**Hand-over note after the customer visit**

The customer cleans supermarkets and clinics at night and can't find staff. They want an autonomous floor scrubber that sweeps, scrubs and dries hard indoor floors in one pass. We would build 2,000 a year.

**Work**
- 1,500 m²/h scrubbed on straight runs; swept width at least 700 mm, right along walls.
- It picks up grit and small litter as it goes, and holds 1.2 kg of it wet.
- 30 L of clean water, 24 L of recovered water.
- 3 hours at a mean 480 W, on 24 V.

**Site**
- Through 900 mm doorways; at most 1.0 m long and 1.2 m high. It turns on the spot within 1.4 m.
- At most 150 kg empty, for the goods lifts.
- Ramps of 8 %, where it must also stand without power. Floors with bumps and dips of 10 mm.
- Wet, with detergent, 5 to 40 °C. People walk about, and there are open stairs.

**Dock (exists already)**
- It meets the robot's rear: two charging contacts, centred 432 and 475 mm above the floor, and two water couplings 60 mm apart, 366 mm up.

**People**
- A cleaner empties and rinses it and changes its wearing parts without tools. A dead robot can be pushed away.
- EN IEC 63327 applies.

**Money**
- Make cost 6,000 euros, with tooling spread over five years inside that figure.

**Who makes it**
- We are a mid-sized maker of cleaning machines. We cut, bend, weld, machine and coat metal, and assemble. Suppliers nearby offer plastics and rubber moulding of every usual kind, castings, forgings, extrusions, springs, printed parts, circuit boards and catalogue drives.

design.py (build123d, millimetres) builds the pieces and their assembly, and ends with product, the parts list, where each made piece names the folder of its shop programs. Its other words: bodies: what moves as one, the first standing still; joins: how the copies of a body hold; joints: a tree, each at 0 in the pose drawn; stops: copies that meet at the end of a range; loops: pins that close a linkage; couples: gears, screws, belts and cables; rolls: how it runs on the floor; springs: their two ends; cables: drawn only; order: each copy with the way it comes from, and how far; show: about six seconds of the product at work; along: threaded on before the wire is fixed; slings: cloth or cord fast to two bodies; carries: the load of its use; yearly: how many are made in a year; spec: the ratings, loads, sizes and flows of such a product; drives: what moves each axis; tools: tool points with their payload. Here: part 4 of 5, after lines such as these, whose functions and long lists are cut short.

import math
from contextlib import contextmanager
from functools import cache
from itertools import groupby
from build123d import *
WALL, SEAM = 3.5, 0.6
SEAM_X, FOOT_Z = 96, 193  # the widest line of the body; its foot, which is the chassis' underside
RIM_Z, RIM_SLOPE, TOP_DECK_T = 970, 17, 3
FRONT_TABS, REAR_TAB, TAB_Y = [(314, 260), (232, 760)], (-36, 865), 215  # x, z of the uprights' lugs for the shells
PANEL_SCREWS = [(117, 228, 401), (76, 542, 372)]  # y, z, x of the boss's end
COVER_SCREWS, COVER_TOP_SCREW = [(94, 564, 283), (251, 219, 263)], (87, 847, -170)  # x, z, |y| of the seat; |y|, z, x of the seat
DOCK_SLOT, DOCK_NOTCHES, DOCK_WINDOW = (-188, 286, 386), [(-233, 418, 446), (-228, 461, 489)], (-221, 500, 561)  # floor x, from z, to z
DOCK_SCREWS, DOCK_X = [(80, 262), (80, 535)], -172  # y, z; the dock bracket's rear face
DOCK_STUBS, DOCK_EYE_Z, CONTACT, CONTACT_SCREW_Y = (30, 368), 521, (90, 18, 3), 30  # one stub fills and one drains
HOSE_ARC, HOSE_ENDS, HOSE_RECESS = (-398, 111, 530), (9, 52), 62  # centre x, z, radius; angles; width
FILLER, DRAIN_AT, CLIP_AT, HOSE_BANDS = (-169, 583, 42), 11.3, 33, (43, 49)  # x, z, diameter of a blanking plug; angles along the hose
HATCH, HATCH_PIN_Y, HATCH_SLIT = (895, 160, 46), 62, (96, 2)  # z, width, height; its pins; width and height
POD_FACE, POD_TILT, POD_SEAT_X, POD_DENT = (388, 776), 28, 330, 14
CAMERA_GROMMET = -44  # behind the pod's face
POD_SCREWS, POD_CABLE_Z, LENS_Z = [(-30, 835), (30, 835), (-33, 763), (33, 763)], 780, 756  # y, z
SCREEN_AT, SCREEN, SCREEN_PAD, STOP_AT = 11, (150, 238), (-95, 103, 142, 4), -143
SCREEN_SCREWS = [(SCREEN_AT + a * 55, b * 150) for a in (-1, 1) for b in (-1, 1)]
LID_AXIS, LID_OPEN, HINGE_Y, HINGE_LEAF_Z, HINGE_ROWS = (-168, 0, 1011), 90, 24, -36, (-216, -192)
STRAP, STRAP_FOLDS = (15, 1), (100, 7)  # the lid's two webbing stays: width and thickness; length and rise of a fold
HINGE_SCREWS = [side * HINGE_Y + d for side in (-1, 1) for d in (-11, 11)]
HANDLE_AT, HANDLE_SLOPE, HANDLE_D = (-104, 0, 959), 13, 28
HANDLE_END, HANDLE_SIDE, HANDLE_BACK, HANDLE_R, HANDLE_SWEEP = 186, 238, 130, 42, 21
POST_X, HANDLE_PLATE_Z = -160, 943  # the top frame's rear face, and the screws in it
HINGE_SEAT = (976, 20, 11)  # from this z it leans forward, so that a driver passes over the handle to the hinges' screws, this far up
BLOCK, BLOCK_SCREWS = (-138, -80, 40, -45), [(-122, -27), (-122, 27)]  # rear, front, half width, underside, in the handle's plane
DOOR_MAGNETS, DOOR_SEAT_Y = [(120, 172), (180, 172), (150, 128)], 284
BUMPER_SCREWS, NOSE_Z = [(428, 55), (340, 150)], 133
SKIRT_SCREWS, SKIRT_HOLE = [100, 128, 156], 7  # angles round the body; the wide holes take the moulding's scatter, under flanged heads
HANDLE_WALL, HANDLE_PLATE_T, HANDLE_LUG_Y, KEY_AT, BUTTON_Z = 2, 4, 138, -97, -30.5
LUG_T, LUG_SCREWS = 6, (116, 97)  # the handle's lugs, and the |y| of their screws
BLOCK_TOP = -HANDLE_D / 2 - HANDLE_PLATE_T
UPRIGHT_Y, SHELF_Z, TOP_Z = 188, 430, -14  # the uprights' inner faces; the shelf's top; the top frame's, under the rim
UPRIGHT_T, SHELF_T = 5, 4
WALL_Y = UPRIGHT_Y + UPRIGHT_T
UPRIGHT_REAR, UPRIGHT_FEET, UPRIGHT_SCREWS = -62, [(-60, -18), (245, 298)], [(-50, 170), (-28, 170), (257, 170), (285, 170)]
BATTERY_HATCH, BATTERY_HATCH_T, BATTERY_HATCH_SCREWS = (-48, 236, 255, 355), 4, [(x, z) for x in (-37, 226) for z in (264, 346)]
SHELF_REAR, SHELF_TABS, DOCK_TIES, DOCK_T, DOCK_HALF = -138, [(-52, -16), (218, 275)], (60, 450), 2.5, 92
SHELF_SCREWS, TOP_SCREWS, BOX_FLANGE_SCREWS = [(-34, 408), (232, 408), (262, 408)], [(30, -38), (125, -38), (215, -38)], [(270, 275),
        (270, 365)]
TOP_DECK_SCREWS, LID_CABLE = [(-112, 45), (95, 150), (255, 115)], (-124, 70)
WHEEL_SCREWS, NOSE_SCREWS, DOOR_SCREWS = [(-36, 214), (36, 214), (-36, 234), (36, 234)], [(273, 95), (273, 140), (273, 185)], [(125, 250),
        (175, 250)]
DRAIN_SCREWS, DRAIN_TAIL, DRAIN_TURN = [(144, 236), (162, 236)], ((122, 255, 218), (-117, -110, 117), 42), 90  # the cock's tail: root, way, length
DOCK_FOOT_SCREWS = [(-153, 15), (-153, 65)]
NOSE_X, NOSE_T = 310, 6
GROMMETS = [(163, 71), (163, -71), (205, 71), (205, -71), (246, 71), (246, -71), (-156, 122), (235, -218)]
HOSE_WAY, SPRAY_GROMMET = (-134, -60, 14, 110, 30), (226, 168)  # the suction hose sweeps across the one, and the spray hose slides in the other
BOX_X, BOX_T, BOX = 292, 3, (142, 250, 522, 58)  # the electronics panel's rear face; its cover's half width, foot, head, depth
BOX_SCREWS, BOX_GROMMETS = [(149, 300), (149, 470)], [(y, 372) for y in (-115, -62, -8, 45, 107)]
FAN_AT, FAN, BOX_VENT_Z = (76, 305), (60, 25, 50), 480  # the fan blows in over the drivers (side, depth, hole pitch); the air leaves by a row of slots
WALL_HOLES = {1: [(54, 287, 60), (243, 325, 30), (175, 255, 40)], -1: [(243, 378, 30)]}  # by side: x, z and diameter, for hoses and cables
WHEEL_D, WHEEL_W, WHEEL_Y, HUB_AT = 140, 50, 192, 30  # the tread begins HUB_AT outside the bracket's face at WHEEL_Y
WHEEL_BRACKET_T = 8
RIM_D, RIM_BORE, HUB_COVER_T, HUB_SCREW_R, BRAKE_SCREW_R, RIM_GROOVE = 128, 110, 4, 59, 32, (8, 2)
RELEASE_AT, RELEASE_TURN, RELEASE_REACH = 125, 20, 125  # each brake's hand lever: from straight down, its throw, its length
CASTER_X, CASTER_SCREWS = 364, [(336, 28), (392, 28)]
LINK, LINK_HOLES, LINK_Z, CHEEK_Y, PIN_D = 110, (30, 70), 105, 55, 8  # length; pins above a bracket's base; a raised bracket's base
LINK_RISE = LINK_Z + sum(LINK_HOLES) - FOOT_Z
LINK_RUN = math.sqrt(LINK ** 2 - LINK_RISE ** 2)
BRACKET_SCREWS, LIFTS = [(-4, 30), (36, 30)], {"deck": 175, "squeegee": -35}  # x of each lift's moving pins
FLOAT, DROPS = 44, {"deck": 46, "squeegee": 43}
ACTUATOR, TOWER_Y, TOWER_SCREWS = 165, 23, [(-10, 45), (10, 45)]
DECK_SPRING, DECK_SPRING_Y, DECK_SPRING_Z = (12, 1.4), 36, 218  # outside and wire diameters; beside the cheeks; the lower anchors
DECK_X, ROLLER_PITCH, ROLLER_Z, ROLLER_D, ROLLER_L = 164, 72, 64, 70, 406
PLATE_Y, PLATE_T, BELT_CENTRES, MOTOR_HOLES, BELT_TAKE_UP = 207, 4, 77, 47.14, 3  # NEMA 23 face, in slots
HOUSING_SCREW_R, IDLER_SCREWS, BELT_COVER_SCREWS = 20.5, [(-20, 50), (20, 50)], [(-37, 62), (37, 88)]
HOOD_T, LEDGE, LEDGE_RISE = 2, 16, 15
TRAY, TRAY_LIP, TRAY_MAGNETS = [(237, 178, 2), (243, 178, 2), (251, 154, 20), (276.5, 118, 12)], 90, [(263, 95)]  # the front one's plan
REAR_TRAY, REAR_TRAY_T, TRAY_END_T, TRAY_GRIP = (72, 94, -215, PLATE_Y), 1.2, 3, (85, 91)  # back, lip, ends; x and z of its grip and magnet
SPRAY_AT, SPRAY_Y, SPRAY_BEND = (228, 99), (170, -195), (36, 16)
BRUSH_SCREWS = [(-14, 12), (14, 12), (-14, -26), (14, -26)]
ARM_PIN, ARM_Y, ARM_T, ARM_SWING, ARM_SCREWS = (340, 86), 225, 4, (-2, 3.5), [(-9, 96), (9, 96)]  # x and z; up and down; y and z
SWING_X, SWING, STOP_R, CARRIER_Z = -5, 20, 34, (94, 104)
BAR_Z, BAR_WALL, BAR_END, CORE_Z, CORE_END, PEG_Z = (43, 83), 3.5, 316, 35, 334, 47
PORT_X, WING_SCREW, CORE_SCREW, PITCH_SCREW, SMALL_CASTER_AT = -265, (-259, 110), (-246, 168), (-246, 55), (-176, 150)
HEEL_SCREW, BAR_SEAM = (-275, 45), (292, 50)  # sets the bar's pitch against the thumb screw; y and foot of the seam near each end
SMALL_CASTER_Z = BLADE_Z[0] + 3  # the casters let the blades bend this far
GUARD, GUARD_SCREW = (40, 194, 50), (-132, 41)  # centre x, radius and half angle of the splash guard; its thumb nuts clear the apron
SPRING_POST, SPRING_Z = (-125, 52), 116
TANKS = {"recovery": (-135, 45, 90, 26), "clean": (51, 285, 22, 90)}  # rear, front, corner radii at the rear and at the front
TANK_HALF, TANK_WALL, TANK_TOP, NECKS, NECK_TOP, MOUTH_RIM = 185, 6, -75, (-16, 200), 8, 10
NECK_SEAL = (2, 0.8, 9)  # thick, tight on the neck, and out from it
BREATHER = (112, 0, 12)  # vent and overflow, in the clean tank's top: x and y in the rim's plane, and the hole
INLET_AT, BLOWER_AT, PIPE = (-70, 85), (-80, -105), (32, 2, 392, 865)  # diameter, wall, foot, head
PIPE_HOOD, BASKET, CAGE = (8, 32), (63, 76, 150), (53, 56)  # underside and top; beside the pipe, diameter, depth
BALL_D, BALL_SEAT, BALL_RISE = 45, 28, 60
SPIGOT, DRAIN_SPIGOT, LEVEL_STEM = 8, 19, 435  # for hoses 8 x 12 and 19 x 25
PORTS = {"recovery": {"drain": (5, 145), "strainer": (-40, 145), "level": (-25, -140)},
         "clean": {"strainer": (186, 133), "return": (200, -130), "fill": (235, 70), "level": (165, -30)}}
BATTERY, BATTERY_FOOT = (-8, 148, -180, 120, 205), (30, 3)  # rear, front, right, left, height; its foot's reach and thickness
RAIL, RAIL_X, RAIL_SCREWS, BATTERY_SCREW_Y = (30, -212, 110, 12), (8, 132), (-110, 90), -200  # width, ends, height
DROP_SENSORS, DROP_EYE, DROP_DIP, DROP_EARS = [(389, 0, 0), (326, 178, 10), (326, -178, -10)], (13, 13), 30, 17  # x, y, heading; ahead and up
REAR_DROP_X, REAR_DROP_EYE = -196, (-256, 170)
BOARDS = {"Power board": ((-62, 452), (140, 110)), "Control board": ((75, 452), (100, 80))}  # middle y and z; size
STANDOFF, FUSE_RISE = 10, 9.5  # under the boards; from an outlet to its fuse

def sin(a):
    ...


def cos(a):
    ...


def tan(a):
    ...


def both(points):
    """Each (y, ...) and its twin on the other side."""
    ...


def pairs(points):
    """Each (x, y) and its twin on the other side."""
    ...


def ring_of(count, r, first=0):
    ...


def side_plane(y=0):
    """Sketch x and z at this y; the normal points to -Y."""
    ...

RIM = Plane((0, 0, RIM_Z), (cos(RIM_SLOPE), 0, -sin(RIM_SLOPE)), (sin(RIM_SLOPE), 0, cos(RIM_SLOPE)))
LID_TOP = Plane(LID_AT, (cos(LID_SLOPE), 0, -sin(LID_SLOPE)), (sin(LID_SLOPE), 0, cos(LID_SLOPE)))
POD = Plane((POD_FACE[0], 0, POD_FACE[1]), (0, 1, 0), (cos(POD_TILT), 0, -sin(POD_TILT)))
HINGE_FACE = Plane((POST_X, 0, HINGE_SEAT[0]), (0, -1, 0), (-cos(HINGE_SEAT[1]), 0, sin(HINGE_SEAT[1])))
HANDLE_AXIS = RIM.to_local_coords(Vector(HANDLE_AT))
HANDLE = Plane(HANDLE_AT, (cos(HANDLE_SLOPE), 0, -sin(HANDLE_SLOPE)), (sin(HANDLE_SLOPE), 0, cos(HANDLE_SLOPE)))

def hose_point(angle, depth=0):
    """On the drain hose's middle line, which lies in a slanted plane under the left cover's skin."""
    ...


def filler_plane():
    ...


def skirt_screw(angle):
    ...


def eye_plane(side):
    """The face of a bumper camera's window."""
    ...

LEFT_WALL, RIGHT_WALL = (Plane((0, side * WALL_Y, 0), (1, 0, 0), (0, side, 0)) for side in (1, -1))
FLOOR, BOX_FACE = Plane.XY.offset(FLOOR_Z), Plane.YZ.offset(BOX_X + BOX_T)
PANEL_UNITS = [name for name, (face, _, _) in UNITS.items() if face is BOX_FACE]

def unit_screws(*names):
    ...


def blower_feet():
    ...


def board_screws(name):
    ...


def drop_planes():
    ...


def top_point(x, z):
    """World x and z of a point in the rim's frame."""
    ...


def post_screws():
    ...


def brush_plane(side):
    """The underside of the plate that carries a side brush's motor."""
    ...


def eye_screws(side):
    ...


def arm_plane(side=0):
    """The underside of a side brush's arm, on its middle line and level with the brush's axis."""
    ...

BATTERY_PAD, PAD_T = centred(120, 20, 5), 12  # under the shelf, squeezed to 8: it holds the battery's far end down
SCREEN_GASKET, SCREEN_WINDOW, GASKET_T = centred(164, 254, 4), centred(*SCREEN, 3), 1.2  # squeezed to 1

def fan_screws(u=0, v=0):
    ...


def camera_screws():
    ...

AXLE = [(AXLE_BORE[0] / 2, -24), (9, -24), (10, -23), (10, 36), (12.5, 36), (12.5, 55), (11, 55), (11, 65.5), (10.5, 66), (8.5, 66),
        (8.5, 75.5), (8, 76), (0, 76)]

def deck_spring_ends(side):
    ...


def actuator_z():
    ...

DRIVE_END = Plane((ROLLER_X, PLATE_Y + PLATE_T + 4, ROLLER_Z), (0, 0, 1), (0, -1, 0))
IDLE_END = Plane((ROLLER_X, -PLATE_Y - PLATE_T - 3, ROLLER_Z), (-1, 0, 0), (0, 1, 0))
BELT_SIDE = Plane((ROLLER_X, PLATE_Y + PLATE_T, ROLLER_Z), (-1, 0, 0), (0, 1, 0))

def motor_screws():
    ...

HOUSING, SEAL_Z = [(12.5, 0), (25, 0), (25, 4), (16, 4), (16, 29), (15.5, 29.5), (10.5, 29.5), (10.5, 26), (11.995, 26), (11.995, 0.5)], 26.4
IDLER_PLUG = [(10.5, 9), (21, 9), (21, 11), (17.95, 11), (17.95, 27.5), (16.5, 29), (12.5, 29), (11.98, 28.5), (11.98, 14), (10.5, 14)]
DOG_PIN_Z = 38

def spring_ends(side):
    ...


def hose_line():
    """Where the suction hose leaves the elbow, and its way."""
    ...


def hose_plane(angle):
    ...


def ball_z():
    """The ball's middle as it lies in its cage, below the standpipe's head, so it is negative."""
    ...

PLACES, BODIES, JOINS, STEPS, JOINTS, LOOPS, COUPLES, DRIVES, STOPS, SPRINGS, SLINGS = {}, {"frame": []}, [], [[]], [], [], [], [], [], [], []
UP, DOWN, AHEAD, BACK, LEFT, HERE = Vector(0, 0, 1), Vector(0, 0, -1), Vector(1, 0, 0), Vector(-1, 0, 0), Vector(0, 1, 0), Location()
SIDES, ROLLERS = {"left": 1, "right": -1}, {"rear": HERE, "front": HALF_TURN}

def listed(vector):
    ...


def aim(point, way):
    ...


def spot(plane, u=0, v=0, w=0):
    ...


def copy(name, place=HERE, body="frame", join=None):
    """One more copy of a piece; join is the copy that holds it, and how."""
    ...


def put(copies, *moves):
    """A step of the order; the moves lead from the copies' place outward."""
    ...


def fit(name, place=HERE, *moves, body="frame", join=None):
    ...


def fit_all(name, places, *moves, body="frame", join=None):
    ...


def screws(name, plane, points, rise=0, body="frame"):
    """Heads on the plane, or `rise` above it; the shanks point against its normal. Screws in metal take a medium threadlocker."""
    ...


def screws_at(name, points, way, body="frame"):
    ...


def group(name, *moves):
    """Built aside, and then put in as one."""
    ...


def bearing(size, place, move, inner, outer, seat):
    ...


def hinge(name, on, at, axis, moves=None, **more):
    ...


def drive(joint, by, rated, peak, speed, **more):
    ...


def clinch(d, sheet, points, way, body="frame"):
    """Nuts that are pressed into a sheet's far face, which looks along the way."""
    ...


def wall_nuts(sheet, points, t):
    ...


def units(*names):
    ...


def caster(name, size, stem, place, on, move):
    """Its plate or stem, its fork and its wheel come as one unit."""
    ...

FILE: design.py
def build_lift(load, motor_side, nuts):
    """Two parallel links under the chassis, and the screw actuator above it."""
    x, drop, floating = LIFTS[load], DROPS[load], load + " actuator"
    back, pins = x + LINK_RUN, [(FOOT_Z - hang, LINK_Z + stand) for hang, stand in zip(LINK_HOLES, LINK_HOLES[::-1])]
    sleeve = CHEEK_Y - 1.5

    def pin(name, x, z, half, body):
        place = Plane((x, -half, z), AHEAD, LEFT)
        shank = fit(name, place, LEFT * -(2 * half + 20), body=body)
        fit("Clip 7", spot(place, w=2 * half + 0.22) * Rot(0, 0, -90), place.y_dir * 14, body=body)
        return shank

    with group(load + " links", DOWN * 120):
        bracket = fit("Link bracket", Pos(back, 0, FOOT_Z) * Rot(0, 180, 0))
        clinch(5, bracket, [(back - u, v, FOOT_Z - 3) for u, v in pairs(BRACKET_SCREWS)], DOWN)
        for (fixed, moving), link in zip(pins, (load + " upper link", load + " lower link")):
            with group(link, BACK * 80):
                plate = fit("Lift link", Pos(x, 0, moving) * Rot(0, math.degrees(math.asin(LINK_RISE / LINK)), 0), body=link)
                for side in (-1, 1):
                    fit_all("Link bush", [aim((u, side * sleeve, z), LEFT * side) for u, z in ((x, moving), (back, fixed))],
                            LEFT * side * 15, body=link, join=(plate, "press"))
            pin("Link pin", back, fixed, CHEEK_Y + 3, "frame")
            hinge(link, "frame", (back, 0, fixed), LEFT)
        with group(load + " bracket", BACK * 80):
            bracket = fit("Link bracket", Pos(x, 0, LINK_Z), body=load)
            clinch(5, bracket, [(x + u, v, LINK_Z + 3) for u, v in nuts], UP, load)
            if load == "squeegee":
                build_swing()
        pin("Link pin", x, pins[1][1], CHEEK_Y + 3, load)
    screws("Button screw M5x14", FLOOR, [(back - u, v) for u, v in pairs(BRACKET_SCREWS)])
    top, eye = Vector(x, 0, actuator_z()), Vector(x, 0, pins[0][1])
    place = Pos(top) * Rot(0, 0, 90 - 90 * motor_side)
    actuator = put([copy("Actuator case", place, floating), copy("Actuator rod", place, load + " rod")], UP * 80)
    pin("Link pin", x, eye.Z, CHEEK_Y + 3, load)
    for side in (1, -1):
        with group(f"{load} cheek {side + 2}", UP * 10, LEFT * side * 60):
            cheek = fit("Actuator cheek", Pos(x, 0, 0) * Rot(0, 0, 90 - 90 * side))
            if load == "deck":
                clinch(5, cheek, [(x, side * TOWER_Y, DECK_SPRING_Z)], LEFT * -side)
    screws("Cap screw M5x10", FLOOR, [(x + u, v) for u, v in pairs(TOWER_SCREWS)], 3)
    if load == "deck":
        rider = fit("Spring pin", Plane(top, AHEAD, LEFT), LEFT * -100, body=floating)
        for side in (1, -1):
            place = Plane(top, AHEAD, LEFT * side)
            fit("Clip 7", spot(place, w=TOWER_Y + 3.22) * Rot(0, 0, -90), place.y_dir * 14, body=floating)
            fit("Long spring post", aim((x, side * (TOWER_Y + 3), DECK_SPRING_Z), LEFT * side), LEFT * side * 20)
            low, high = deck_spring_ends(side)
            SPRINGS.append({"copy": fit("Deck spring", Pos(low), AHEAD * 20), "from": ["frame", listed(low)], "to": [floating, listed(high)]})
    else:
        rider = pin("Actuator pin", x, top.Z, TOWER_Y + 3, floating)
    JOINTS.append({"name": load + " float", "type": "turn-slide", "on": "frame", "moves": floating, "at": listed(top), "axis": listed(UP),
                   "about": listed(LEFT), "range": {"slide": [0, FLOAT]}, "after": {load + " lift": -drop}, "holds_by": "load"})
    STOPS.extend({"joint": load + " float.slide", "at": at, "between": [rider, cheek]} for at in (0, FLOAT))
    hinge(load + " hanging", load + " upper link", eye, LEFT, load)
    JOINTS.append({"name": load + " lift", "type": "slide", "on": floating, "moves": load + " rod", "at": listed(eye),
                   "axis": listed(UP), "range": [-drop, 0]})  # raised, it stands at its end switch
    LOOPS.append({"between": [load + " lower link", load], "at": [x, 0, pins[1][1]], "axis": listed(LEFT)})
    LOOPS.append({"between": [load + " rod", load], "at": listed(eye), "axis": listed(LEFT)})
    drive(load + " lift", actuator, 500, 750, 10, brake=True)


def build_nose():
    with group("nose", DOWN * 150):
        nose = fit("Nose bracket")
        caster("caster", "Caster", ("Caster plate", Pos(CASTER_X, 0, 0)), Pos(CASTER_X, 0, 0) * Rot(0, 0, 90), "frame", DOWN * 100)
        screws("Cap screw M8x14", Plane.XY.offset(NOSE_Z), pairs(CASTER_SCREWS))
        units("Bumper switch")
        for name, side in SIDES.items():
            plate, brush, arm = brush_plane(side), name + " side brush", name + " brush arm"
            fit("Arm bracket", Pos(0, side * ARM_Y, 0), AHEAD * 60)
            screws("Button screw M5x8", Plane.YZ.offset(NOSE_X + 3), [(side * ARM_Y + y, z) for y, z in ARM_SCREWS])
            with group(arm, AHEAD * 12, DOWN * 80):
                lever = fit("Brush arm", arm_plane(side), body=arm)
                motor = put([copy("Brush gearmotor", plate, arm), copy("Brush motor shaft", plate.location * Rot(180, 0, 0), brush)],
                            plate.z_dir * 60)
                screws_at("Button screw M4x12", [plate.from_local_coords(p) for p in BRUSH_SCREWS], -plate.z_dir, arm)
            pin = Plane((ARM_PIN[0], side * (ARM_Y + TOWER_Y + 3), ARM_PIN[1]), UP, LEFT * -side)
            fit("Actuator pin", pin, LEFT * side * 70)
            fit("Clip 7", spot(pin, w=2 * TOWER_Y + 6.22), DOWN * 14)
            fit("Bumper camera", eye_plane(side), Vector(cos(27), side * sin(27), 0) * 80)
            screws_at("Button screw M4x8", [(p.X, p.Y, NOSE_Z - NOSE_T - 2.5) for p in eye_screws(side)], DOWN)
            hinge(arm, "frame", (ARM_PIN[0], side * ARM_Y, ARM_PIN[1]), LEFT, range=list(ARM_SWING), holds_by="load")
            STOPS.extend({"joint": arm, "at": at, "between": [lever, nose]} for at in ARM_SWING)
            hinge(brush, arm, plate.origin, plate.z_dir * -side)
            drive(brush, motor, 0.8, 2, 780)
    screws_at("Cap screw M6x12", [(x, y, FOOT_Z - NOSE_T) for x, y in pairs(NOSE_SCREWS)], DOWN)


def roller_ends(turn):
    return [Plane(turn * plane.location) for plane in (DRIVE_END, IDLE_END, BELT_SIDE)]

def build_roller_drive(name, turn):
    end, _, side = roller_ends(turn)
    roller, rotor, out = name + " roller", name + " roller motor", -end.z_dir
    with group(name + " spindle", out * 60):
        housing = fit("Bearing housing", end, body="deck")
        bearing(6901, spot(end, w=20), out * 40, roller, "deck", housing)
        fit("Bearing spacer", end, out * 40, body="deck")
        fit("Shaft spacer", end, out * 40, body=roller)
        bearing(6901, end.location, out * 20, roller, "deck", housing)
        fit("Small shaft seal", spot(end, w=SEAL_Z), out * -15, body="deck", join=(housing, "press"))
        spindle = fit("Spindle", end, out * -60, body=roller)
        fit("Dog pin", aim(end.from_local_coords((-13, 0, DOG_PIN_Z)), end.x_dir), end.x_dir * 40, body=roller, join=(spindle, "press"))
    screws_at("Button screw M4x8", [end.from_local_coords(p) for p in ring_of(3, HOUSING_SCREW_R)], out, "deck")
    face = Plane(side.from_local_coords((0, BELT_CENTRES, -PLATE_T)), UP, out)
    motor = put([copy("Roller motor", face, "deck"), copy("Roller motor shaft", face, rotor)], out * -40, UP * 100)
    screws("Cap screw M4x12", side, motor_screws(), body="deck")
    wheels = []
    for pulley, u, body, screw, top in (("Motor pulley", BELT_CENTRES, rotor, "Set screw M4x5", 8.5),
                                        ("Roller pulley", 0, roller, "Set screw M4x6", 11)):
        with group(f"{name} {pulley.lower()}", out * 40):
            wheels.append(fit(pulley, spot(end, u), body=body))
            screws_at(screw, [end.from_local_coords((u + top, 0, -3.7))], UP, body)
    belt = copy("Belt", end, "deck")
    STEPS[-1].append({"put": [belt], "in_place": "wound"})
    fit("Belt cover", side, out * 50, body="deck")
    screws("Button screw M4x8", side, BELT_COVER_SCREWS, 3, "deck")
    way = LEFT if name == "front" else -LEFT  # the two turn against each other
    hinge(roller, "deck", (end.origin.X, 0, ROLLER_Z), way)
    hinge(rotor, "deck", face.origin, way)
    COUPLES.append({"follows": rotor, "drive": roller, "between": wheels, "belt": belt})
    drive(roller, motor, 1.3, 3.5, 6000)


def build_deck():
    with group("deck", DOWN * 200):
        hood = fit("Deck hood", body="deck")
        bar = fit("Spray bar", HERE, DOWN * 80, body="deck", join=(hood, "weld"))
        for turn in ROLLERS.values():
            side = roller_ends(turn)[2]
            plate = fit("Deck plate", turn, side.z_dir * 30, body="deck", join=(hood, "weld"))
            clinch(5, plate, [side.from_local_coords((u - ROLLER_PITCH, v, -PLATE_T)) for u, v in IDLER_SCREWS], -side.z_dir, "deck")
        fit("Spray bar plug", aim((SPRAY_AT[0], SPRAY_Y[1], SPRAY_AT[1]), -LEFT), LEFT * -8, DOWN * 80, body="deck", join=(bar, "press"))
        for name, turn in ROLLERS.items():
            build_roller_drive(name, turn)
    screws_at("Button screw M5x8", [(LIFTS["deck"] + u, v, LINK_Z - 2) for u, v in pairs(BRACKET_SCREWS)], DOWN, "deck")


def build_rollers():
    """Rollers and trays go in last, each by itself, through an open door and without a tool."""
    for name, turn in ROLLERS.items():
        end, idle, _ = roller_ends(turn)
        roller, out = name + " roller", -idle.z_dir
        fit("Roller brush", end, out * 540, body=roller)
        with group(name + " idler", out * 50):
            plug = fit("Idler plug", idle, body=roller)
            bearing(6901, spot(idle, w=14), out * -30, "deck", roller, plug)
            fit("Small shaft seal", spot(idle, w=IDLER_PLUG[0][1] + 0.5), out * 15, body=roller, join=(plug, "press"))
            fit("Idler stub", idle, out * -40, body="deck")
            fit("Shaft sleeve", spot(idle, w=3), out * 30, body="deck")
            fit("Idler plate", idle, out * 20, body="deck")
            screws_at("Button screw M6x16", [idle.origin], out, "deck")
        fit_all("Idler thumb screw", [aim(idle.from_local_coords(p), out) for p in IDLER_SCREWS], out * 25, body="deck")
    with group("front tray", DOWN * 0.3, LEFT * 540):
        tray = fit("Debris tray", body="deck")
        for magnet in fit_all("Magnet", [Pos(x, y, LINK_Z - HOOD_T - 3) for x, y in pairs(TRAY_MAGNETS)], UP * 15, body="deck",
                              join=(tray, "glue")):
            JOINS.append([magnet, "Deck hood-1", "magnet"])
    (_, _, right, left), (x, z) = REAR_TRAY, TRAY_GRIP
    with group("rear tray", LEFT * -540):
        tray = fit("Rear tray", body="deck")
        ends = [fit("Tray end", side_plane(y), LEFT * way, body="deck", join=(tray, "glue")) for y, way in ((right + TRAY_END_T, -20), (left, 20))]
        fit("Tray grip", aim((x, right, z), -LEFT), LEFT * -20, body="deck", join=(ends[0], "glue"))
        JOINS.append([fit("Magnet", aim((x, left, z), -LEFT), LEFT * 15, body="deck", join=(ends[1], "glue")), "Deck plate-1", "magnet"])


def build_wheel(name, side):
    hub, wheel = Plane((0, side * WHEEL_Y, WHEEL_D / 2), DOWN, LEFT * side), name + " wheel"
    out = hub.z_dir
    with group(wheel, DOWN * 200):
        axle = fit("Wheel axle", hub)
        fit("Encoder head", hub, out * -70, join=(axle, "glue"))
        with group(name + " inner cover", out * -70):
            cover = fit("Inner hub cover", hub, body=wheel)
            bearing(6004, spot(hub, w=24), out * 25, "frame", wheel, cover)
            fit("Encoder ring", hub, out * 15, body=wheel, join=(cover, "glue"))
            fit("Shaft seal", hub, out * -15, body=wheel, join=(cover, "press"))
        with group(name + " rim", out * 70):
            rim = fit("Hub rim", hub, body=wheel)
            fit("Tyre", hub, out * 60, body=wheel, join=(rim, "overmould"))
        screws_at("Countersunk screw M3x10", [hub.from_local_coords((*p, HUB_AT)) for p in ring_of(6, HUB_SCREW_R)], -out, wheel)
        motor = put([copy("Wheel stator", hub, "frame", (axle, "press")), copy("Wheel rotor", hub, wheel, (rim, "glue"))], out * 60)
        with group(name + " outer cover", out * 30):
            cap = fit("Outer hub cover", hub, body=wheel)
            bearing(6003, spot(hub, w=66), out * -25, "frame", wheel, cap)
        screws("Countersunk screw M3x10", hub, ring_of(6, HUB_SCREW_R), HUB_AT + WHEEL_W, wheel)
        fit("Axle collar", hub, out * -60)
        brake = put([copy("Brake body", hub), copy("Brake lever", hub.location * Rot(0, 0, side * RELEASE_AT), name + " brake release"),
                     copy("Brake disc", hub, wheel, (cover, "press"))], out * -60)
        fit("Wheel bracket", Rot(0, 0, 90 - 90 * side), out * -150)
        screws_at("Button screw M4x16", [hub.from_local_coords((*p, -WHEEL_BRACKET_T)) for p in ring_of(3, BRAKE_SCREW_R, 60)], -out)
        fit("Washer M20", spot(hub, w=-WHEEL_BRACKET_T - 3), out * -25)
        fit("Thin nut M20", spot(hub, w=-WHEEL_BRACKET_T - 13), out * -20)
        fit("Cable seal", aim(hub.offset(AXLE[0][1]).origin, -out), out * -20, join=(axle, "press"))
    screws("Cap screw M8x16", FLOOR, [(x, side * y) for x, y in WHEEL_SCREWS])
    hinge(wheel, "frame", hub.from_local_coords((0, 0, HUB_AT + WHEEL_W / 2)), LEFT)
    drive(wheel, motor, 9, 20, 859, brake=True)  # 1.05 m/s, the controller's limit
    hinge(name + " brake release", "frame", hub.offset(11).origin, LEFT, range=[0, RELEASE_TURN], holds_by=brake[:2])
    STOPS.extend({"joint": name + " brake release", "at": at, "between": brake[:2]} for at in (0, RELEASE_TURN))


def build_swing():
    """The carrier goes onto its link bracket on the bench, where a socket reaches the post's nut and a spanner its flats."""
    pivot, top, bar_body = Plane((SWING_X, 0, CARRIER_Z[0]), AHEAD, DOWN), Plane.XY.offset(CARRIER_Z[1]), "squeegee bar"
    u, v = BRACKET_SCREWS[0]
    stop = screws_at("Cap screw M8x14", [(SWING_X - STOP_R, 0, LINK_Z)], DOWN, "squeegee")[0]
    fit("Lock nut M8", Pos(SWING_X - STOP_R, 0, LINK_Z + 3), UP * 20, body="squeegee")
    fit_all("Short spring post", [Pos(LIFTS["squeegee"] + u, side * v, LINK_Z + 5) for side in (1, -1)], UP * 20, body="squeegee")
    with group("carrier", DOWN * 60):
        carrier = fit("Squeegee carrier", body=bar_body)
        with group("pivot", DOWN * 40):
            housing = fit("Bearing housing", pivot, body=bar_body)
            bearing(6901, spot(pivot, w=20), UP * 40, "squeegee", bar_body, housing)
            fit("Bearing spacer", pivot, UP * 40, body=bar_body)
            fit("Shaft spacer", pivot, UP * 40, body="squeegee")
            bearing(6901, pivot.location, UP * 20, "squeegee", bar_body, housing)
            fit("Small shaft seal", spot(pivot, w=SEAL_Z), DOWN * 15, body=bar_body, join=(housing, "press"))
        screws("Cap screw M4x12", pivot, ring_of(3, HOUSING_SCREW_R), 4, bar_body)
        fit("Swing post", pivot, DOWN * 70, body="squeegee")
        fit("Shaft sleeve", spot(pivot, w=CARRIER_Z[0] - LINK_Z), UP * 40, body="squeegee")
        fit_all("Long spring post", [spot(top, *p) for p in pairs([SPRING_POST])], UP * 20, body=bar_body)
    fit("Lock nut M10", Pos(SWING_X, 0, LINK_Z + 3), UP * 30, body="squeegee")
    for side in (1, -1):
        a, b = spring_ends(side)
        spring = fit("Centring spring", aim(a, b - a), (b - a).cross(UP).normalized() * side * 12, body="squeegee")
        SPRINGS.append({"copy": spring, "from": ["squeegee", listed(a)], "to": [bar_body, listed(b)]})
    STOPS.extend({"joint": "squeegee swing", "at": at, "between": [carrier, stop]} for at in (-SWING, SWING))


def build_squeegee():
    top, bar_body = Plane.XY.offset(CARRIER_Z[1]), "squeegee bar"
    hinge("squeegee swing", "squeegee", (SWING_X, 0, CARRIER_Z[0]), UP, bar_body, range=[-SWING, SWING], holds_by="load")
    for name, side in SIDES.items():
        place = Pos(SMALL_CASTER_AT[0], side * SMALL_CASTER_AT[1], SMALL_CASTER_Z)
        caster(name + " squeegee caster", "Small caster", ("Small caster stem", place), place, bar_body, DOWN * 50)
    fit_all("Thumb nut", [spot(top, *p) for p in pairs([SMALL_CASTER_AT])], UP * 30, body=bar_body)
    fit_all("Guard knob", [Pos(x, y, 70) for x, y in pairs([GUARD_SCREW])], DOWN * 30, body=bar_body)
    fit("Splash guard", HERE, DOWN * 60, body=bar_body)
    fit_all("Guard nut", [aim((x, y, 67), DOWN) for x, y in pairs([GUARD_SCREW])], DOWN * 9, AHEAD * 40, body=bar_body)
    with group("blades", BACK * 200):
        core = fit("Blade core", body=bar_body)
        fit_all("Insert", [Pos(x, y, BAR_Z[1] - BAR_WALL) for x, y in pairs([CORE_SCREW])], UP * 25, body=bar_body, join=(core, "press"))
        fit("Rear blade", HERE, BACK * 40, body=bar_body)
        fit("Front blade", HERE, AHEAD * 40, body=bar_body)
        bar = fit("Squeegee bar", HERE, UP * 60, body=bar_body)
        fit_all("Thumb screw", [Pos(x, y, BAR_Z[1]) for x, y in pairs([CORE_SCREW])], UP * 30, body=bar_body)
        elbow = fit("Hose elbow", HERE, UP * 30, body=bar_body, join=(bar, "press"))
        fit("Suction hose", aim(*hose_line()), hose_line()[1] * 30, body=bar_body, join=(elbow, "press"))
    fit_all("Wing screw", [spot(top, *p) for p in pairs([WING_SCREW])], UP * 30, body=bar_body)
    fit("Thumb screw", spot(top, *PITCH_SCREW, 4), UP * 30, body=bar_body)
    for x, y in pairs([HEEL_SCREW]):
        with group(f"heel screw {y}", UP * 30):
            fit("Cap screw M6x25", Pos(x, y, BAR_Z[1] + 25), body=bar_body)
            fit("Thin nut M6", spot(top, x, y), DOWN * 25, body=bar_body)


def build_bay():
    """Sensors, pumps, drain cock and blower, on the chassis."""
    fit_all("Grommet", [spot(FLOOR, *p) for p in GROMMETS], UP * 20, join=("Chassis-1", "press"))
    fit("Large grommet", spot(FLOOR, *SPRAY_GROMMET), UP * 20, join=("Chassis-1", "press"))
    fit("Edge trim", HERE, UP * 12, join=("Chassis-1", "press"))
    units("Lidar", "Pump")
    for plane in drop_planes():
        fit("Drop sensor", plane, UP * 40)
        screws("Button screw M4x8", plane, pairs([(0, DROP_EARS)]), 2.5)
    cock = put([copy("Drain valve"), copy("Drain latch", body="drain cock")], UP * 60)
    screws("Button screw M4x8", FLOOR, DRAIN_SCREWS, 2.5)
    hinge("drain cock", "frame", hose_point(DRAIN_AT), LEFT, range=[0, DRAIN_TURN], holds_by=cock)
    STOPS.extend({"joint": "drain cock", "at": at, "between": cock} for at in (0, DRAIN_TURN))
    fit_all("Rubber mount", [spot(FLOOR, *p) for p in blower_feet()], UP * 200)
    blower = fit("Blower", spot(FLOOR, *BLOWER_AT, 15), UP * 220)
    for x, y in blower_feet():
        fit("Lock nut M6", spot(FLOOR, x, y, 18), UP * 12, Vector(x - BLOWER_AT[0], y - BLOWER_AT[1], 0) * 0.4)
    return fit("Blower sleeve", Pos(*BLOWER_AT, PIPE[2]), UP * 80, join=(blower, "press"))


def build_battery():
    """It goes in when the tanks have been plumbed through its window, and comes out again with the right cover, the hatch and two screws."""
    rails = FLOOR.offset(RAIL[3])
    fit("Battery", rails, LEFT * -400)
    screws("Cap screw M6x12", rails, [(x, BATTERY_SCREW_Y) for x in RAIL_X], BATTERY_FOOT[1])
    with group("battery hatch", LEFT * -60):
        fit("Battery hatch")
        units("Silencer")
    screws("Button screw M5x10", RIGHT_WALL, BATTERY_HATCH_SCREWS, BATTERY_HATCH_T)
    units("Filter")


def build_tank(name, sleeve):
    with group(name + " tank", UP * 620):
        tank = fit(name.capitalize() + " tank", join=("Tank shelf-1", "rests"))
        seal_at = lambda point: fit("Pipe seal", aim((*point, SHELF_Z), DOWN), DOWN * 60, join=(tank, "press"))
        for kind, point in PORTS[name].items():
            if kind == "level":
                fit("Level sensor", Pos(*point, SHELF_Z), DOWN * (LEVEL_STEM + 15), join=(seal_at(point), "press"))
            else:
                piece = {"drain": "Drain fitting", "strainer": "Strainer"}.get(kind, "Hose fitting")
                fit(piece, Pos(*point, SHELF_Z), DOWN * 80, join=(tank, "weld"))
        if name == "clean":
            fit("Breather", spot(RIM, *BREATHER[:2], TANK_TOP), RIM.z_dir * 20, join=(tank, "weld"))
            return
        for point, aside in ((BLOWER_AT, 40), (INLET_AT, -5)):
            pipe = fit("Standpipe", Pos(*point, PIPE[2]), DOWN * 500, join=(seal_at(point), "press"))
            way_out = (UP * 11, Vector(-28 - point[0], aside, 0), UP * 260)
            collar, head = fit("Pipe seal", aim((*point, PIPE[3] - 7), DOWN), *way_out, join=(pipe, "press")), Pos(*point, PIPE[3])
            if point == INLET_AT:
                fit("Inlet bag", head * Rot(0, 0, 180), *way_out, join=(collar, "press"))
                continue
            ball = head * Pos(0, CAGE[0], ball_z())
            valve = put([copy("Float valve", head, join=(collar, "press")), copy("Float ball", ball, "float")], *way_out)
            JOINS.append([pipe, sleeve, "press"])
            JOINTS.append({"name": "float", "type": "slide", "on": "frame", "moves": "float", "at": listed(ball.position), "axis": listed(UP),
                           "range": [0, BALL_RISE], "holds_by": "load"})
            STOPS.extend({"joint": "float", "at": at, "between": valve} for at in (0, BALL_RISE))


def build_electronics():
    with group("electronics", AHEAD * 120):
        panel = fit("Electronics panel")
        fit_all("Standoff", [spot(BOX_FACE, u, v, -BOX_T) for name in BOARDS for u, v in board_screws(name)], BACK * 25,
                join=(panel, "press"))
        clinch(4, panel, [p + BACK * BOX_T for p in unit_screws(*PANEL_UNITS)] + [(BOX_X, y, z) for y, z in both(BOX_SCREWS)], BACK)
        wall_nuts(panel, BOX_FLANGE_SCREWS, BOX_T)
        fit_all("Large grommet", [spot(BOX_FACE, *p) for p in BOX_GROMMETS], AHEAD * 20, join=(panel, "press"))
        for name in BOARDS:
            fit(name, spot(BOX_FACE, *BOARDS[name][0], STANDOFF - BOX_T), AHEAD * 30)
            screws("Cap screw M3x6", BOX_FACE, board_screws(name), STANDOFF - BOX_T + 1.6)
        units(*PANEL_UNITS)
        with group("electronics cover", AHEAD * 80):
            fit("Electronics cover", BOX_FACE)
            fit("Fan", spot(BOX_FACE, *FAN_AT, BOX[3]), AHEAD * 30)
            screws_at("Tapping screw 4.8x16", [BOX_FACE.from_local_coords((y, z, BOX[3] - 2.5)) for y, z in fan_screws(*FAN_AT)], BACK)
        screws("Button screw M4x8", BOX_FACE, both(BOX_SCREWS), 3)


def wall_screws(points):
    for side in (1, -1):
        screws_at("Button screw M6x14", [(x, side * WALL_Y, z) for x, z in points], LEFT * side)


def build_frame(sleeve):
    for name, side in SIDES.items():
        wall = fit(name.capitalize() + " upright", HERE, *((UP * 250,) if side > 0 else (UP * 10, LEFT * -200)))
        for x, z, d in WALL_HOLES[side]:
            grommet = {30: "Large grommet", 40: "Wall grommet", 60: "Drain grommet"}[d]
            fit(grommet, aim((x, side * WALL_Y, z), LEFT * side), LEFT * side * 20, join=(wall, "press"))
        screws("Cap screw M6x12", FLOOR, [(x, side * y) for x, y in UPRIGHT_SCREWS], UPRIGHT_T)
    units("Water valve", "Diverter valve", "Contactor", "Main fuse")
    build_electronics()
    wall_screws(BOX_FLANGE_SCREWS)
    with group("shelf", UP * 600):
        shelf = fit("Tank shelf")
        wall_nuts(shelf, SHELF_SCREWS, SHELF_T)
        fit("Battery pad", Pos(sum(RAIL_X) / 2, BATTERY[3] - 25, SHELF_Z - SHELF_T - PAD_T), DOWN * 40, join=(shelf, "glue"))
    wall_screws(SHELF_SCREWS)
    screws("Button screw M5x10", Plane.YZ.offset(DOCK_X + DOCK_T), both([DOCK_TIES]), SHELF_T)
    for name in reversed(TANKS):
        build_tank(name, sleeve)
    post = Plane((POST_X, 0, 0), -LEFT, BACK)
    with group("top frame", RIM.z_dir * 27, UP * 220):
        frame = fit("Top frame")
        wall_nuts(frame, [top_point(*p) for p in TOP_SCREWS], 3)
        clinch(5, frame, [RIM.from_local_coords((x, y, TOP_Z - 3)) for x, y in pairs(TOP_DECK_SCREWS)], -RIM.z_dir)
        clinch(5, frame, [(POST_X + 3, y, z) for y, z in post_screws()], AHEAD)
        clinch(5, frame, [HINGE_FACE.from_local_coords((y, HINGE_SEAT[2], -3)) for y in HINGE_SCREWS], -HINGE_FACE.z_dir)
        fit("Grommet", spot(RIM, *LID_CABLE, TOP_Z), RIM.z_dir * 20, join=(frame, "press"))
        fit_all("Spacer 10", [spot(post, y, z) for y, z in both([COVER_TOP_SCREW[:2]])], BACK * 20)
        for name, y in (("Charging socket", 20), ("Isolator", -20)):
            fit(name, spot(post, y, HATCH[0]), BACK * 50)
            fit("Panel nut M22", spot(post, y, HATCH[0], -6), AHEAD * 40)
    wall_screws([top_point(*p) for p in TOP_SCREWS])
    for side in (1, -1):
        for (x, z, _), spacer in zip(COVER_SCREWS, ("Spacer 90", "Spacer 70")):
            fit(spacer, aim((x, side * WALL_Y, z), LEFT * side), LEFT * side * 20)


def build_dock():
    with group("dock", UP * 10, BACK * 150):
        cover = fit("Rear cover")
        for x, z0, z1 in DOCK_NOTCHES:
            step = Plane((x + 2, 0, (z0 + z1) / 2), LEFT, BACK)
            stud = Plane(step.offset(CONTACT[2]).origin, DOWN, AHEAD)
            with group(f"contact {z0}", BACK * 40):
                fit("Contact stud", stud, BACK * 25, join=(fit("Charging contact", step), "solder"))
                fit("Contact nut", spot(stud, w=CONTACT[2]), AHEAD * 20)
            screws("Button screw M4x12", step, both([(CONTACT_SCREW_Y, 0)]), CONTACT[2])
            fit_all("Nut M4", [spot(step, y, 0, -6.2) for y in (-CONTACT_SCREW_Y, CONTACT_SCREW_Y)], AHEAD * 100)
            for name, rise in (("Cable lug", 4.7), ("Spring washer M5", 5.9), ("Contact nut", 6.4)):
                fit(name, spot(stud, w=CONTACT[2] + rise), AHEAD * 15)
        for y, z in both([DOCK_STUBS]):
            stub = Plane((DOCK_SLOT[0], y, z), DOWN, BACK)
            fit("Dock coupling", stub, BACK * 100)
            fit("Thin nut M16", spot(stub, w=-11), AHEAD * 60)
        fit("Dock buffer", HERE, UP * 5, BACK * 30, join=(cover, "glue"))
        fit("Small camera", aim((-245, 0, DOCK_EYE_Z), BACK), AHEAD * 110, join=(cover, "glue"))
        with group("dock bracket", AHEAD * 60):
            clinch(5, fit("Dock bracket"), [(DOCK_X, y, z) for y, z in both([DOCK_TIES])], BACK)
        screws("Tapping screw 4.8x16", Plane.YZ.offset(DOCK_X), both(DOCK_SCREWS), DOCK_T)
    screws("Cap screw M5x10", FLOOR, pairs(DOCK_FOOT_SCREWS), DOCK_T)


def build_top():
    with group("top deck", RIM.z_dir * 80):
        deck = fit("Top deck", RIM)
        for name, x in zip(TANKS, NECKS):
            fit(name.capitalize() + " neck seal", spot(RIM, x, 0, -TOP_DECK_T - NECK_SEAL[0]), RIM.z_dir * -30, join=(deck, "glue"))
    screws("Button screw M5x8", RIM, pairs(TOP_DECK_SCREWS[::2]), TOP_Z + 3)
    fit_all("Strap sleeve", [spot(RIM, x, y, TOP_Z + 3) for x, y in pairs(TOP_DECK_SCREWS[1:2])], RIM.z_dir * 20)
    screws("Button screw M5x20", RIM, pairs(TOP_DECK_SCREWS[1:2]), STRAP[1])
    for name, cap, x in zip(TANKS, ("Recovery cap", "Tank cap"), NECKS):
        fit(cap, spot(RIM, x, 0, NECK_TOP), RIM.z_dir * 40, join=(name.capitalize() + " tank-1", "press"))


def build_front():
    with group("front shell", RIM.x_dir * 420):
        fit("Front shell")
        fit("Front panel", HERE, AHEAD * 80)
        screws_at("Tapping screw 3.5x13", [(x - 3, y, z) for y, z, x in both(PANEL_SCREWS)], BACK)
        with group("depth camera", AHEAD * 80):
            bracket = fit("Camera bracket")
            fit("Small grommet", aim(POD.from_local_coords((0, -3, CAMERA_GROMMET)), POD.y_dir), POD.y_dir * 10, POD.z_dir * 60,
                join=(bracket, "press"))
            fit("Depth camera", POD, POD.z_dir * 40)
            screws_at("Cap screw M3x6", camera_screws(), -POD.y_dir)
        with group("camera pod", AHEAD * 120):
            pod = fit("Camera pod")
            fit("Small camera", aim((376, 0, LENS_Z), AHEAD), BACK * 100, join=(pod, "glue"))
        screws_at("Tapping screw 4.8x16", [(POD_SEAT_X - WALL, y, z) for y, z in POD_SCREWS], BACK)
    screws_at("Tapping screw 4.2x16", [(x - UPRIGHT_T, side * TAB_Y, z) for x, z in FRONT_TABS for side in (1, -1)], BACK)


def build_lid():
    down, pane = -LID_TOP.z_dir, SCREEN_PAD[3] - 4
    with group("lid", (BACK + UP) * 7, UP * 150):
        lid = fit("Lid", LID_TOP, body="lid")
        fit("Screen gasket", spot(LID_TOP, SCREEN_AT, 0, pane + 1 - GASKET_T), down * 110, body="lid", join=(lid, "glue"))
        fit("Touchscreen", spot(LID_TOP, SCREEN_AT, 0, pane), down * 110, body="lid")
        screws_at("Tapping screw 4.2x13", [LID_TOP.from_local_coords((x, y, -17 - STRAP[1] * (x > SCREEN_AT))) for x, y in SCREEN_SCREWS],
                  down, "lid")
        fit("Stop button", spot(LID_TOP, STOP_AT), down * -60, body="lid")
        fit("Panel nut M22", spot(LID_TOP, STOP_AT, 0, -6), down * 90, body="lid")
        fit("Grip cup", LID_TOP, LID_TOP.x_dir * -20, down * 90, body="lid", join=(lid, "glue"))
        for side in (1, -1):
            place = Pos(Vector(LID_AXIS) + LEFT * side * HINGE_Y)
            leaves = put([copy("Hinge base", place), copy("Hinge leaf", place, "lid")], down * 80)
        screws_at("Tapping screw 4.2x13", [LID_TOP.from_local_coords((x, y, HINGE_LEAF_Z - 3)) for x in HINGE_ROWS for y in HINGE_SCREWS],
                  down, "lid")
    screws("Button screw M5x8", HINGE_FACE, [(y, HINGE_SEAT[2]) for y in HINGE_SCREWS], 2.2)
    straps = [copy("Lid strap", spot(RIM, 0, y), "lid") for _, y in SCREEN_SCREWS[2:]]
    STEPS[-1].append({"put": straps, "in_place": "threaded"})  # their eyelets go under the screws while the lid stands open
    SLINGS.extend([strap, "lid", "frame"] for strap in straps)
    hinge("lid", "frame", LID_AXIS, -LEFT, range=[0, LID_OPEN], holds_by=leaves)
    STOPS.append({"joint": "lid", "at": 0, "between": [lid, "Top deck-1"]})

def build_handle():
    """Handle and lugs are bolted through the rear shell on the bench, where it lies open; the lugs are then screwed on from above."""
    ends = {side: Vector(HANDLE_AT) + LEFT * side * HANDLE_LUG_Y for side in (1, -1)}
    with group("rear shell", BACK * 350):
        fit("Charge flap", HERE, BACK * 40, join=(fit("Rear shell"), "press"))
        for side, end in ends.items():
            fit("Handle spacer", aim(end, LEFT * side), LEFT * side * 80)
        with group("handle", BACK * 200):
            handle = fit("Handle", HANDLE)
            for side, end in ends.items():
                fit("Handle plug", aim(end + LEFT * side * (HANDLE_END - 4 - HANDLE_LUG_Y), LEFT * side), LEFT * side * -30,
                    join=(handle, "weld"))
            plate = fit("Handle plate", HERE, HANDLE.z_dir * -30, join=(handle, "weld"))
        for side, end in ends.items():
            fit("Handle lug", Plane(end, RIM.x_dir * side, RIM.z_dir), LEFT * side * -30)
            screws_at("Cap screw M8x65", [end - LEFT * side * LUG_T], LEFT * -side)
    screws("Button screw M6x10", RIM, pairs([(HANDLE_AXIS.X, y) for y in LUG_SCREWS]), TOP_Z)
    screws("Tapping screw 4.2x16", Plane.YZ.offset(REAR_TAB[0]), both([(TAB_Y, REAR_TAB[1])]), UPRIGHT_T)
    screws_at("Button screw M5x10", [(POST_X - HANDLE_PLATE_T, y, z) for y, z in both([(20, HANDLE_PLATE_Z)])], BACK)
    fit("Small grommet", aim((POST_X - HANDLE_PLATE_T, 0, HANDLE_PLATE_Z), BACK), BACK * 15, join=(plate, "press"))
    x0, _, _, low = BLOCK
    key = Plane(HANDLE.from_local_coords((KEY_AT, 0, low)), z_dir=-HANDLE.z_dir)
    button = Plane(HANDLE.from_local_coords((x0 + (BLOCK_TOP - BUTTON_Z) * tan(2), 0, BUTTON_Z)),
                   z_dir=HANDLE.x_dir * -cos(2) - HANDLE.z_dir * sin(2))
    with group("switch block", HANDLE.z_dir * -10, HANDLE.x_dir * -80):
        fit("Switch block", HANDLE)
        for name, nut, face in (("Push button", "Panel nut M16", button), ("Key switch", "Panel nut M19", key)):
            fit(name, face, face.z_dir * 40)
            fit(nut, spot(face, w=-5.5), face.z_dir * -16, HANDLE.z_dir * 40)
    screws_at("Cap screw M4x8", [HANDLE.from_local_coords((x, y, BLOCK_TOP - 3)) for x, y in BLOCK_SCREWS], -HANDLE.z_dir)


def build_covers():
    with group("bumper", AHEAD * 250):
        fit("Air tube", HERE, AHEAD * 60, join=(fit("Bumper"), "glue"))
    screws_at("Tapping screw 4.8x16", [(x, y, NOSE_Z - NOSE_T) for x, y in pairs(BUMPER_SCREWS)], DOWN)
    for name, side in SIDES.items():
        out, plate = LEFT * side, brush_plane(side)
        with group(name + " door", out * 120):
            door = fit(name.capitalize() + " door")  # it pulls off its magnets
            for magnet in fit_all("Magnet", [aim((x, side * DOOR_SEAT_Y, z), out) for x, z in DOOR_MAGNETS], out * -15,
                                  join=(door, "glue")):
                JOINS.append([magnet, f"Door bracket-{1 + (side < 0)}", "magnet"])
        if side > 0:
            with group("left cover", out * 350):
                cover = fit("Left cover")
                fit("Filler plug", filler_plane(), filler_plane().z_dir * 30, join=(cover, "press"))
                fit("Hose clip", HERE, out * 70, join=(cover, "glue"))
            with group("drain hose", hose_plane(DRAIN_AT + 2.2).z_dir * 9, out * 80):
                hose = fit("Drain hose", join=("Drain valve-1", "press"))
                for angle in HOSE_BANDS:
                    STEPS[-1].append({"put": [copy("Hose band", hose_plane(angle), join=(hose, "clamp"))], "in_place": "opened"})
                fit("Drain cap", hose_plane(HOSE_ENDS[1] - 2), hose_plane(HOSE_ENDS[1] - 2).z_dir * 30, join=(hose, "press"))
        else:
            fit("Right cover", HERE, out * 350)
        screw = "Cover screw" if side > 0 else "Hand screw"  # the water filters lie behind the right cover
        fit_all(screw, [aim((x, side * (y + 3), z), out) for x, z, y in COVER_SCREWS], out * 45)
        fit(screw, aim((COVER_TOP_SCREW[2] - 4, side * COVER_TOP_SCREW[0], COVER_TOP_SCREW[1]), BACK), BACK * 45)
        fit("Side brush", plate, plate.z_dir * -60, body=name + " side brush")
        fit("Brush thumb screw", aim(plate.from_local_coords((0, 0, -21)), -plate.z_dir), plate.z_dir * -24, body=name + " side brush")


def build_robot():
    fit("Chassis")
    fit_all("Battery rail", [spot(FLOOR, x) for x in RAIL_X], UP * 20)
    screws_at("Button screw M6x16", [(x, y, FOOT_Z) for x in RAIL_X for y in RAIL_SCREWS], DOWN)
    fit("Rear drop sensor", HERE, DOWN * 30)
    screws_at("Button screw M4x8", [(x, y, FOOT_Z - 2.5) for x, y in pairs([(REAR_DROP_X, DROP_EARS)])], DOWN)
    build_lift("squeegee", -1, pairs(BRACKET_SCREWS[:1]))
    build_lift("deck", 1, pairs(BRACKET_SCREWS))
    build_nose()
    for side in SIDES.values():
        fit("Door bracket", HERE if side > 0 else Pos(sum(x for x, _ in DOOR_SCREWS), 0, 0) * Rot(0, 0, 180), DOWN * 100)
        screws_at("Button screw M5x8", [(x, side * y, FOOT_Z - 2) for x, y in DOOR_SCREWS], DOWN)
    build_deck()
    for name, side in SIDES.items():
        build_wheel(name, side)
    fit("Rear skirt", HERE, BACK * 400)
    for angles, *moves in ((SKIRT_SCREWS[:2], DOWN * 200), (SKIRT_SCREWS[2:], DOWN * 50, BACK * 150)):
        fit_all("Flanged screw M5x10", [aim((*skirt_screw(side * a), FOOT_Z - WALL), DOWN) for a in angles for side in (1, -1)], *moves)
    build_squeegee()
    sleeve = build_bay()
    build_dock()
    build_frame(sleeve)
    build_battery()
    build_handle()
    build_top()
    build_lid()
    build_front()
    build_rollers()
    build_covers()


def placed(name, piece):
    return [place * piece for place in PLACES[name]]


build_robot()


# ======== Pieces
SILVER, GREY, DARK, BLACK, YELLOW, RED = "#b4b5b1 paint", "#4c4c4e plastic", "#343434 plastic", "#242424 plastic", "#c8b432 plastic", "#c8484a rubber"
PAINTED, STAINLESS, ZINC, RUBBER = "#202020 paint", "stainless steel", "zinc steel", "black rubber"
BRAKE, LID_HINGE = "spring-applied holding brake 24 V 8 W, 12 N m, with a latching hand release", "torque hinge 4 N m"
FRONT_CASTER, BAR_CASTER = "swivel caster 100, 120 kg", "swivel caster 50 with M10 stem"
DRAIN_COCK, SHUT_OFF = "quarter-turn drain cock 16 on a foot, with hose tails", "ball float shut-off 32 with a hollow 45 ball"
LIFT_ACTUATOR = "linear actuator 24 V 30 W 500 N, self-locking, with end switches"
ROLLER_MOTOR, BRUSH_MOTOR = "brushless motor NEMA 23, 24 V 150 W 2500 rpm, IP65", "sealed gear motor 24 V 20 W, 130 rpm"
HUB_MOTOR = "frameless brushless motor 24 V 200 W, outer rotor, with Hall sensors"
PITCH = {3: 0.5, 4: 0.7, 5: 0.8, 6: 1, 8: 1.25, 10: 1.5}
SCREW_NORMS = {"Cap screw": "ISO4762", "Button screw": "ISO7380", "Countersunk screw": "ISO10642", "Set screw": "ISO4026",
               "Tapping screw": "TAPPING"}


def thread(d, start, end, male=False, pitch=None):
    return {"male": male, "d": d, "pitch": pitch or PITCH[d], "from": list(start), "to": list(end)}


def tapped(d, points, z0, z1, pitch=None):
    return [thread(d, (x, y, z0), (x, y, z1), False, pitch) for x, y in points]


def stud(d, z0, z1, pitch=None):
    return [thread(d, (0, 0, z0), (0, 0, z1), True, pitch)]


def grub(bore, hub):
    return [thread(4, (hub, 0, -3.7), (bore, 0, -3.7))]


def unit(name, grams, finish, material=None, threads=None):
    words = {"bought": name, "grams": grams, "finish": finish, "material": material, "threads": threads}
    return {word: value for word, value in words.items() if value}


MADE = {
    "Front shell": ("ABS", SILVER),
    "Front panel": ("ABS", SILVER),
    "Rear shell": ("ABS", SILVER),
    "Camera pod": ("ABS", GREY),
    "Charge flap": ("TPU", BLACK),
    "Right cover": ("ABS", DARK),
    "Left cover": ("ABS", DARK),
    "Rear cover": ("ABS V0", DARK),
    "Rear skirt": ("ABS", DARK),
    "Left door": ("ABS", DARK),
    "Right door": ("ABS", DARK),
    "Bumper": ("ABS", DARK),
    "Lid": ("ABS", BLACK),
    "Grip cup": ("ABS", BLACK),
    "Top deck": ("ABS", GREY),
    "Switch block": ("ABS", BLACK),
    "Electronics cover": ("ABS V0", BLACK),
    "Belt cover": ("ABS", BLACK),
    "Debris tray": ("ABS", BLACK),
    "Tank cap": ("TPU", BLACK),
    "Splash guard": ("TPU", DARK),
    "Blade core": ("PA6-GF30", BLACK),
    "Tyre": ("TPU", BLACK),
    "Squeegee bar": ("aluminium A380", "#484848 paint"),
    "Recovery tank": ("HDPE", "#8a8c8e plastic"),
    "Clean tank": ("HDPE", "#dfe3e4 plastic"),
    "Standpipe": ("stainless steel 304", STAINLESS),
    "Handle": ("mild steel S235", PAINTED),
    "Handle plug": ("mild steel S235", PAINTED),
    "Handle plate": ("structural steel S355", PAINTED),
    "Handle spacer": ("aluminium 6061-T6", PAINTED),
    "Chassis": ("mild steel S235", PAINTED),
    "Left upright": ("mild steel S235", PAINTED),
    "Right upright": ("mild steel S235", PAINTED),
    "Tank shelf": ("mild steel S235", PAINTED),
    "Top frame": ("structural steel S355", PAINTED),
    "Nose bracket": ("structural steel S355", PAINTED),
    "Door bracket": ("mild steel S235", PAINTED),
    "Dock bracket": ("mild steel S235", PAINTED),
    "Electronics panel": ("mild steel S235", ZINC),
    "Camera bracket": ("mild steel S235", PAINTED),
    "Wheel bracket": ("mild steel S235", PAINTED),
    "Link bracket": ("stainless steel 304", STAINLESS),
    "Lift link": ("stainless steel 304", STAINLESS),
    "Actuator cheek": ("structural steel S355", PAINTED),
    "Deck plate": ("stainless steel 430", PAINTED),
    "Deck hood": ("stainless steel 430", PAINTED),
    "Spray bar": ("stainless steel 304", PAINTED),
    "Idler plate": ("stainless steel 304", STAINLESS),
    "Squeegee carrier": ("aluminium 5052-H32", "#3c3c3c paint"),
    "Charging contact": ("brass C260", "nickel"),
    "Battery pad": ("foam", RUBBER),
    "Screen gasket": ("rubber EPDM", RUBBER),
    "Rear blade": ("rubber NR", RED),
    "Front blade": ("rubber NR", RED),
    "Wheel axle": ("alloy steel 42CrMo4", ZINC),
    "Hub rim": ("mild steel S235", ZINC),
    "Inner hub cover": ("aluminium 6061-T6", PAINTED),
    "Outer hub cover": ("aluminium 6061-T6", PAINTED),
    "Link pin": ("bolt steel 23MnB4", ZINC),
    "Actuator pin": ("stainless steel 303", STAINLESS),
    "Bearing housing": ("aluminium 6061-T6", PAINTED),
    "Bearing spacer": ("aluminium 6061-T6", "aluminium"),
    "Spindle": ("stainless steel 303", STAINLESS),
    "Idler stub": ("stainless steel 303", STAINLESS),
    "Idler plug": ("acetal (POM)", BLACK),
    "Swing post": ("stainless steel 303", STAINLESS),
    "Shaft sleeve": ("stainless steel 303", STAINLESS),
    "Shaft spacer": ("stainless steel 303", STAINLESS),
    "Centring spring": ("stainless steel 304", STAINLESS),
    "Power board": ("FR4", "green plastic"),
    "Control board": ("FR4", "green plastic"),
    "Axle collar": ("stainless steel 303", STAINLESS),
    "Spring pin": ("stainless steel 303", STAINLESS),
    "Deck spring": ("stainless steel 304", STAINLESS),
    "Rear tray": ("ABS", BLACK),
    "Tray end": ("ABS", BLACK),
    "Brush arm": ("mild steel S235", PAINTED),
    "Arm bracket": ("stainless steel 304", STAINLESS),
    "Battery rail": ("aluminium 5052-H32", "aluminium"),
    "Battery hatch": ("mild steel S235", PAINTED),
    "Handle lug": ("structural steel S355", PAINTED),
    "Recovery cap": ("TPU", BLACK),
    "Recovery neck seal": ("rubber EPDM", RUBBER),
    "Clean neck seal": ("rubber EPDM", RUBBER),
}
BOUGHT = {
    "Wheel stator": unit(HUB_MOTOR, 1500, "copper", "steel"),
    "Wheel rotor": unit(HUB_MOTOR, 310, "nickel", "steel"),
    "Encoder head": unit("magnetic encoder 4096 lines 5 V, reading head", 8, "green plastic"),
    "Encoder ring": unit("magnetic encoder 4096 lines, pole ring", 6, BLACK),
    "Shaft seal": unit("lip seal 25 x 32 x 5", 5, RUBBER, "rubber NBR"),
    "Brake body": unit(BRAKE, 620, PAINTED, "steel", tapped(4, ring_of(3, BRAKE_SCREW_R, 60), 0, 9)),
    "Brake disc": unit(BRAKE, 60, "steel", "steel"),
    "Caster plate": unit(FRONT_CASTER, 380, PAINTED, "steel", tapped(8, [(x - CASTER_X, y) for x, y in pairs(CASTER_SCREWS)],
            NOSE_Z - NOSE_T, NOSE_Z - NOSE_T - 9)),
    "Caster fork": unit(FRONT_CASTER, 170, PAINTED, "steel"),
    "Caster wheel": unit(FRONT_CASTER, 290, BLACK),
    "Small caster stem": unit(BAR_CASTER, 60, PAINTED, "steel", stud(10, CARRIER_Z[0] - SMALL_CASTER_Z,
            CARRIER_Z[0] - SMALL_CASTER_Z + 26)),
    "Small caster fork": unit(BAR_CASTER, 60, PAINTED, "steel"),
    "Small caster wheel": unit(BAR_CASTER, 35, BLACK),
    "Link bush": unit("flanged polymer bush 8 x 10 x 4", 0.4, YELLOW, "acetal (POM)"),
    "Actuator case": unit(LIFT_ACTUATOR, 850, GREY),
    "Actuator rod": unit(LIFT_ACTUATOR, 150, STAINLESS, "steel"),
    "Roller motor": unit(ROLLER_MOTOR, 1550, PAINTED, "steel", tapped(4, [(u, v - BELT_CENTRES) for u, v in motor_screws()], 0, -10)),
    "Roller motor shaft": unit(ROLLER_MOTOR, 22, "steel", "steel"),
    "Motor pulley": unit("toothed pulley HTD 3M, 16 teeth, bore 8", 10, "aluminium", "aluminium", grub(4, 9)),
    "Roller pulley": unit("toothed pulley HTD 3M, 40 teeth, bore 12", 38, "aluminium", "aluminium", grub(6, 12)),
    "Belt": unit("toothed belt HTD 240-3M-9", 7, RUBBER, "rubber CR"),
    "Roller brush": unit("roller brush 70 x 406, nylon bristles", 620, "#1c1c20 plastic", "PA6"),
    "Idler thumb screw": unit("thumb screw M5x10", 6, YELLOW, "PA6", stud(5, 0, -10)),
    "Spray bar plug": unit("tube plug 6", 0.3, RUBBER, "rubber EPDM"),
    "Brush gearmotor": unit(BRUSH_MOTOR, 380, PAINTED, "steel", tapped(4, BRUSH_SCREWS, ARM_T, ARM_T + 10)),
    "Brush motor shaft": unit(BRUSH_MOTOR, 20, "steel", "steel", tapped(4, [(0, 0)], 18, 8)),
    "Side brush": unit("side brush 310, nylon bristles", 110, BLACK, "PA6"),
    "Short spring post": unit("spring anchor M5, 12 high", 3, STAINLESS, "steel", stud(5, 0, -4.5)),
    "Long spring post": unit("spring anchor M5, 18 high", 4, STAINLESS, "steel", stud(5, 0, -8)),
    "Thumb nut": unit("thumb nut M10", 14, YELLOW, "PA6", tapped(10, [(0, 0)], 0, 18)),
    "Thumb screw": unit("thumb screw M6x14", 10, YELLOW, "PA6", stud(6, 0, -14)),
    "Guard knob": unit("adjusting spacer with a thumb wheel and two M6 studs", 16, YELLOW, "PA6",
                       stud(6, 0, -11) + stud(6, CARRIER_Z[0] - 70, 33)),
    "Wing screw": unit("wing screw M8x22", 20, BLACK, "PA6", stud(8, 0, -22)),
    "Guard nut": unit("thumb nut M6", 3, YELLOW, "PA6", tapped(6, [(0, 0)], 0, 9)),
    "Hand screw": unit("thumb screw M5x10 with a neck of 22", 8, BLACK, "PA6", stud(5, 0, -10)),
    "Brush thumb screw": unit("thumb screw M4x12", 5, YELLOW, "PA6", stud(4, 0, -12)),
    "Hose elbow": unit("hose elbow 32, soft", 45, "#1f4aa8 plastic", "rubber EPDM"),
    "Suction hose": unit("wire-reinforced stretch hose 38, 1 to 2, with screw-on cuffs", 35, BLACK, "rubber EPDM"),
    "Drain hose": unit("corrugated drain hose 32", 130, BLACK, "rubber EPDM"),
    "Drain valve": unit(DRAIN_COCK, 70, BLACK, "PVC"),
    "Drain latch": unit(DRAIN_COCK, 14, YELLOW, "PVC"),
    "Drain cap": unit("hose plug 32", 15, BLACK, "rubber EPDM"),
    "Hose band": unit("hose clip 43", 2, YELLOW, "PA6"),
    "Hose clip": unit("hose holder 43 with a stem", 3, BLACK, "PVC"),
    "Filler plug": unit("blanking plug 25", 6, DARK, "rubber EPDM"),
    "Blower": unit("wet-duty vacuum blower 24 V 300 W 12 kPa", 1900, GREY),
    "Fan": unit("fan 60 x 60 x 25 with guard, 24 V 2 W", 70, BLACK, "PBT-GF30"),
    "Rubber mount": unit("rubber mount 20 x 15 with M6 studs", 14, RUBBER, "rubber NR", stud(6, 0, -6) + stud(6, 15, 27)),
    "Blower sleeve": unit("hose sleeve 32", 28, RUBBER, "rubber EPDM"),
    "Pipe seal": unit("tank seal for a 32 pipe", 7, RUBBER, "rubber EPDM"),
    "Breather": unit("spin-weld tank elbow with an 8 tail", 4, BLACK, "HDPE"),
    "Drain fitting": unit("spin-weld tank outlet with a 19 tail", 9, BLACK, "HDPE"),
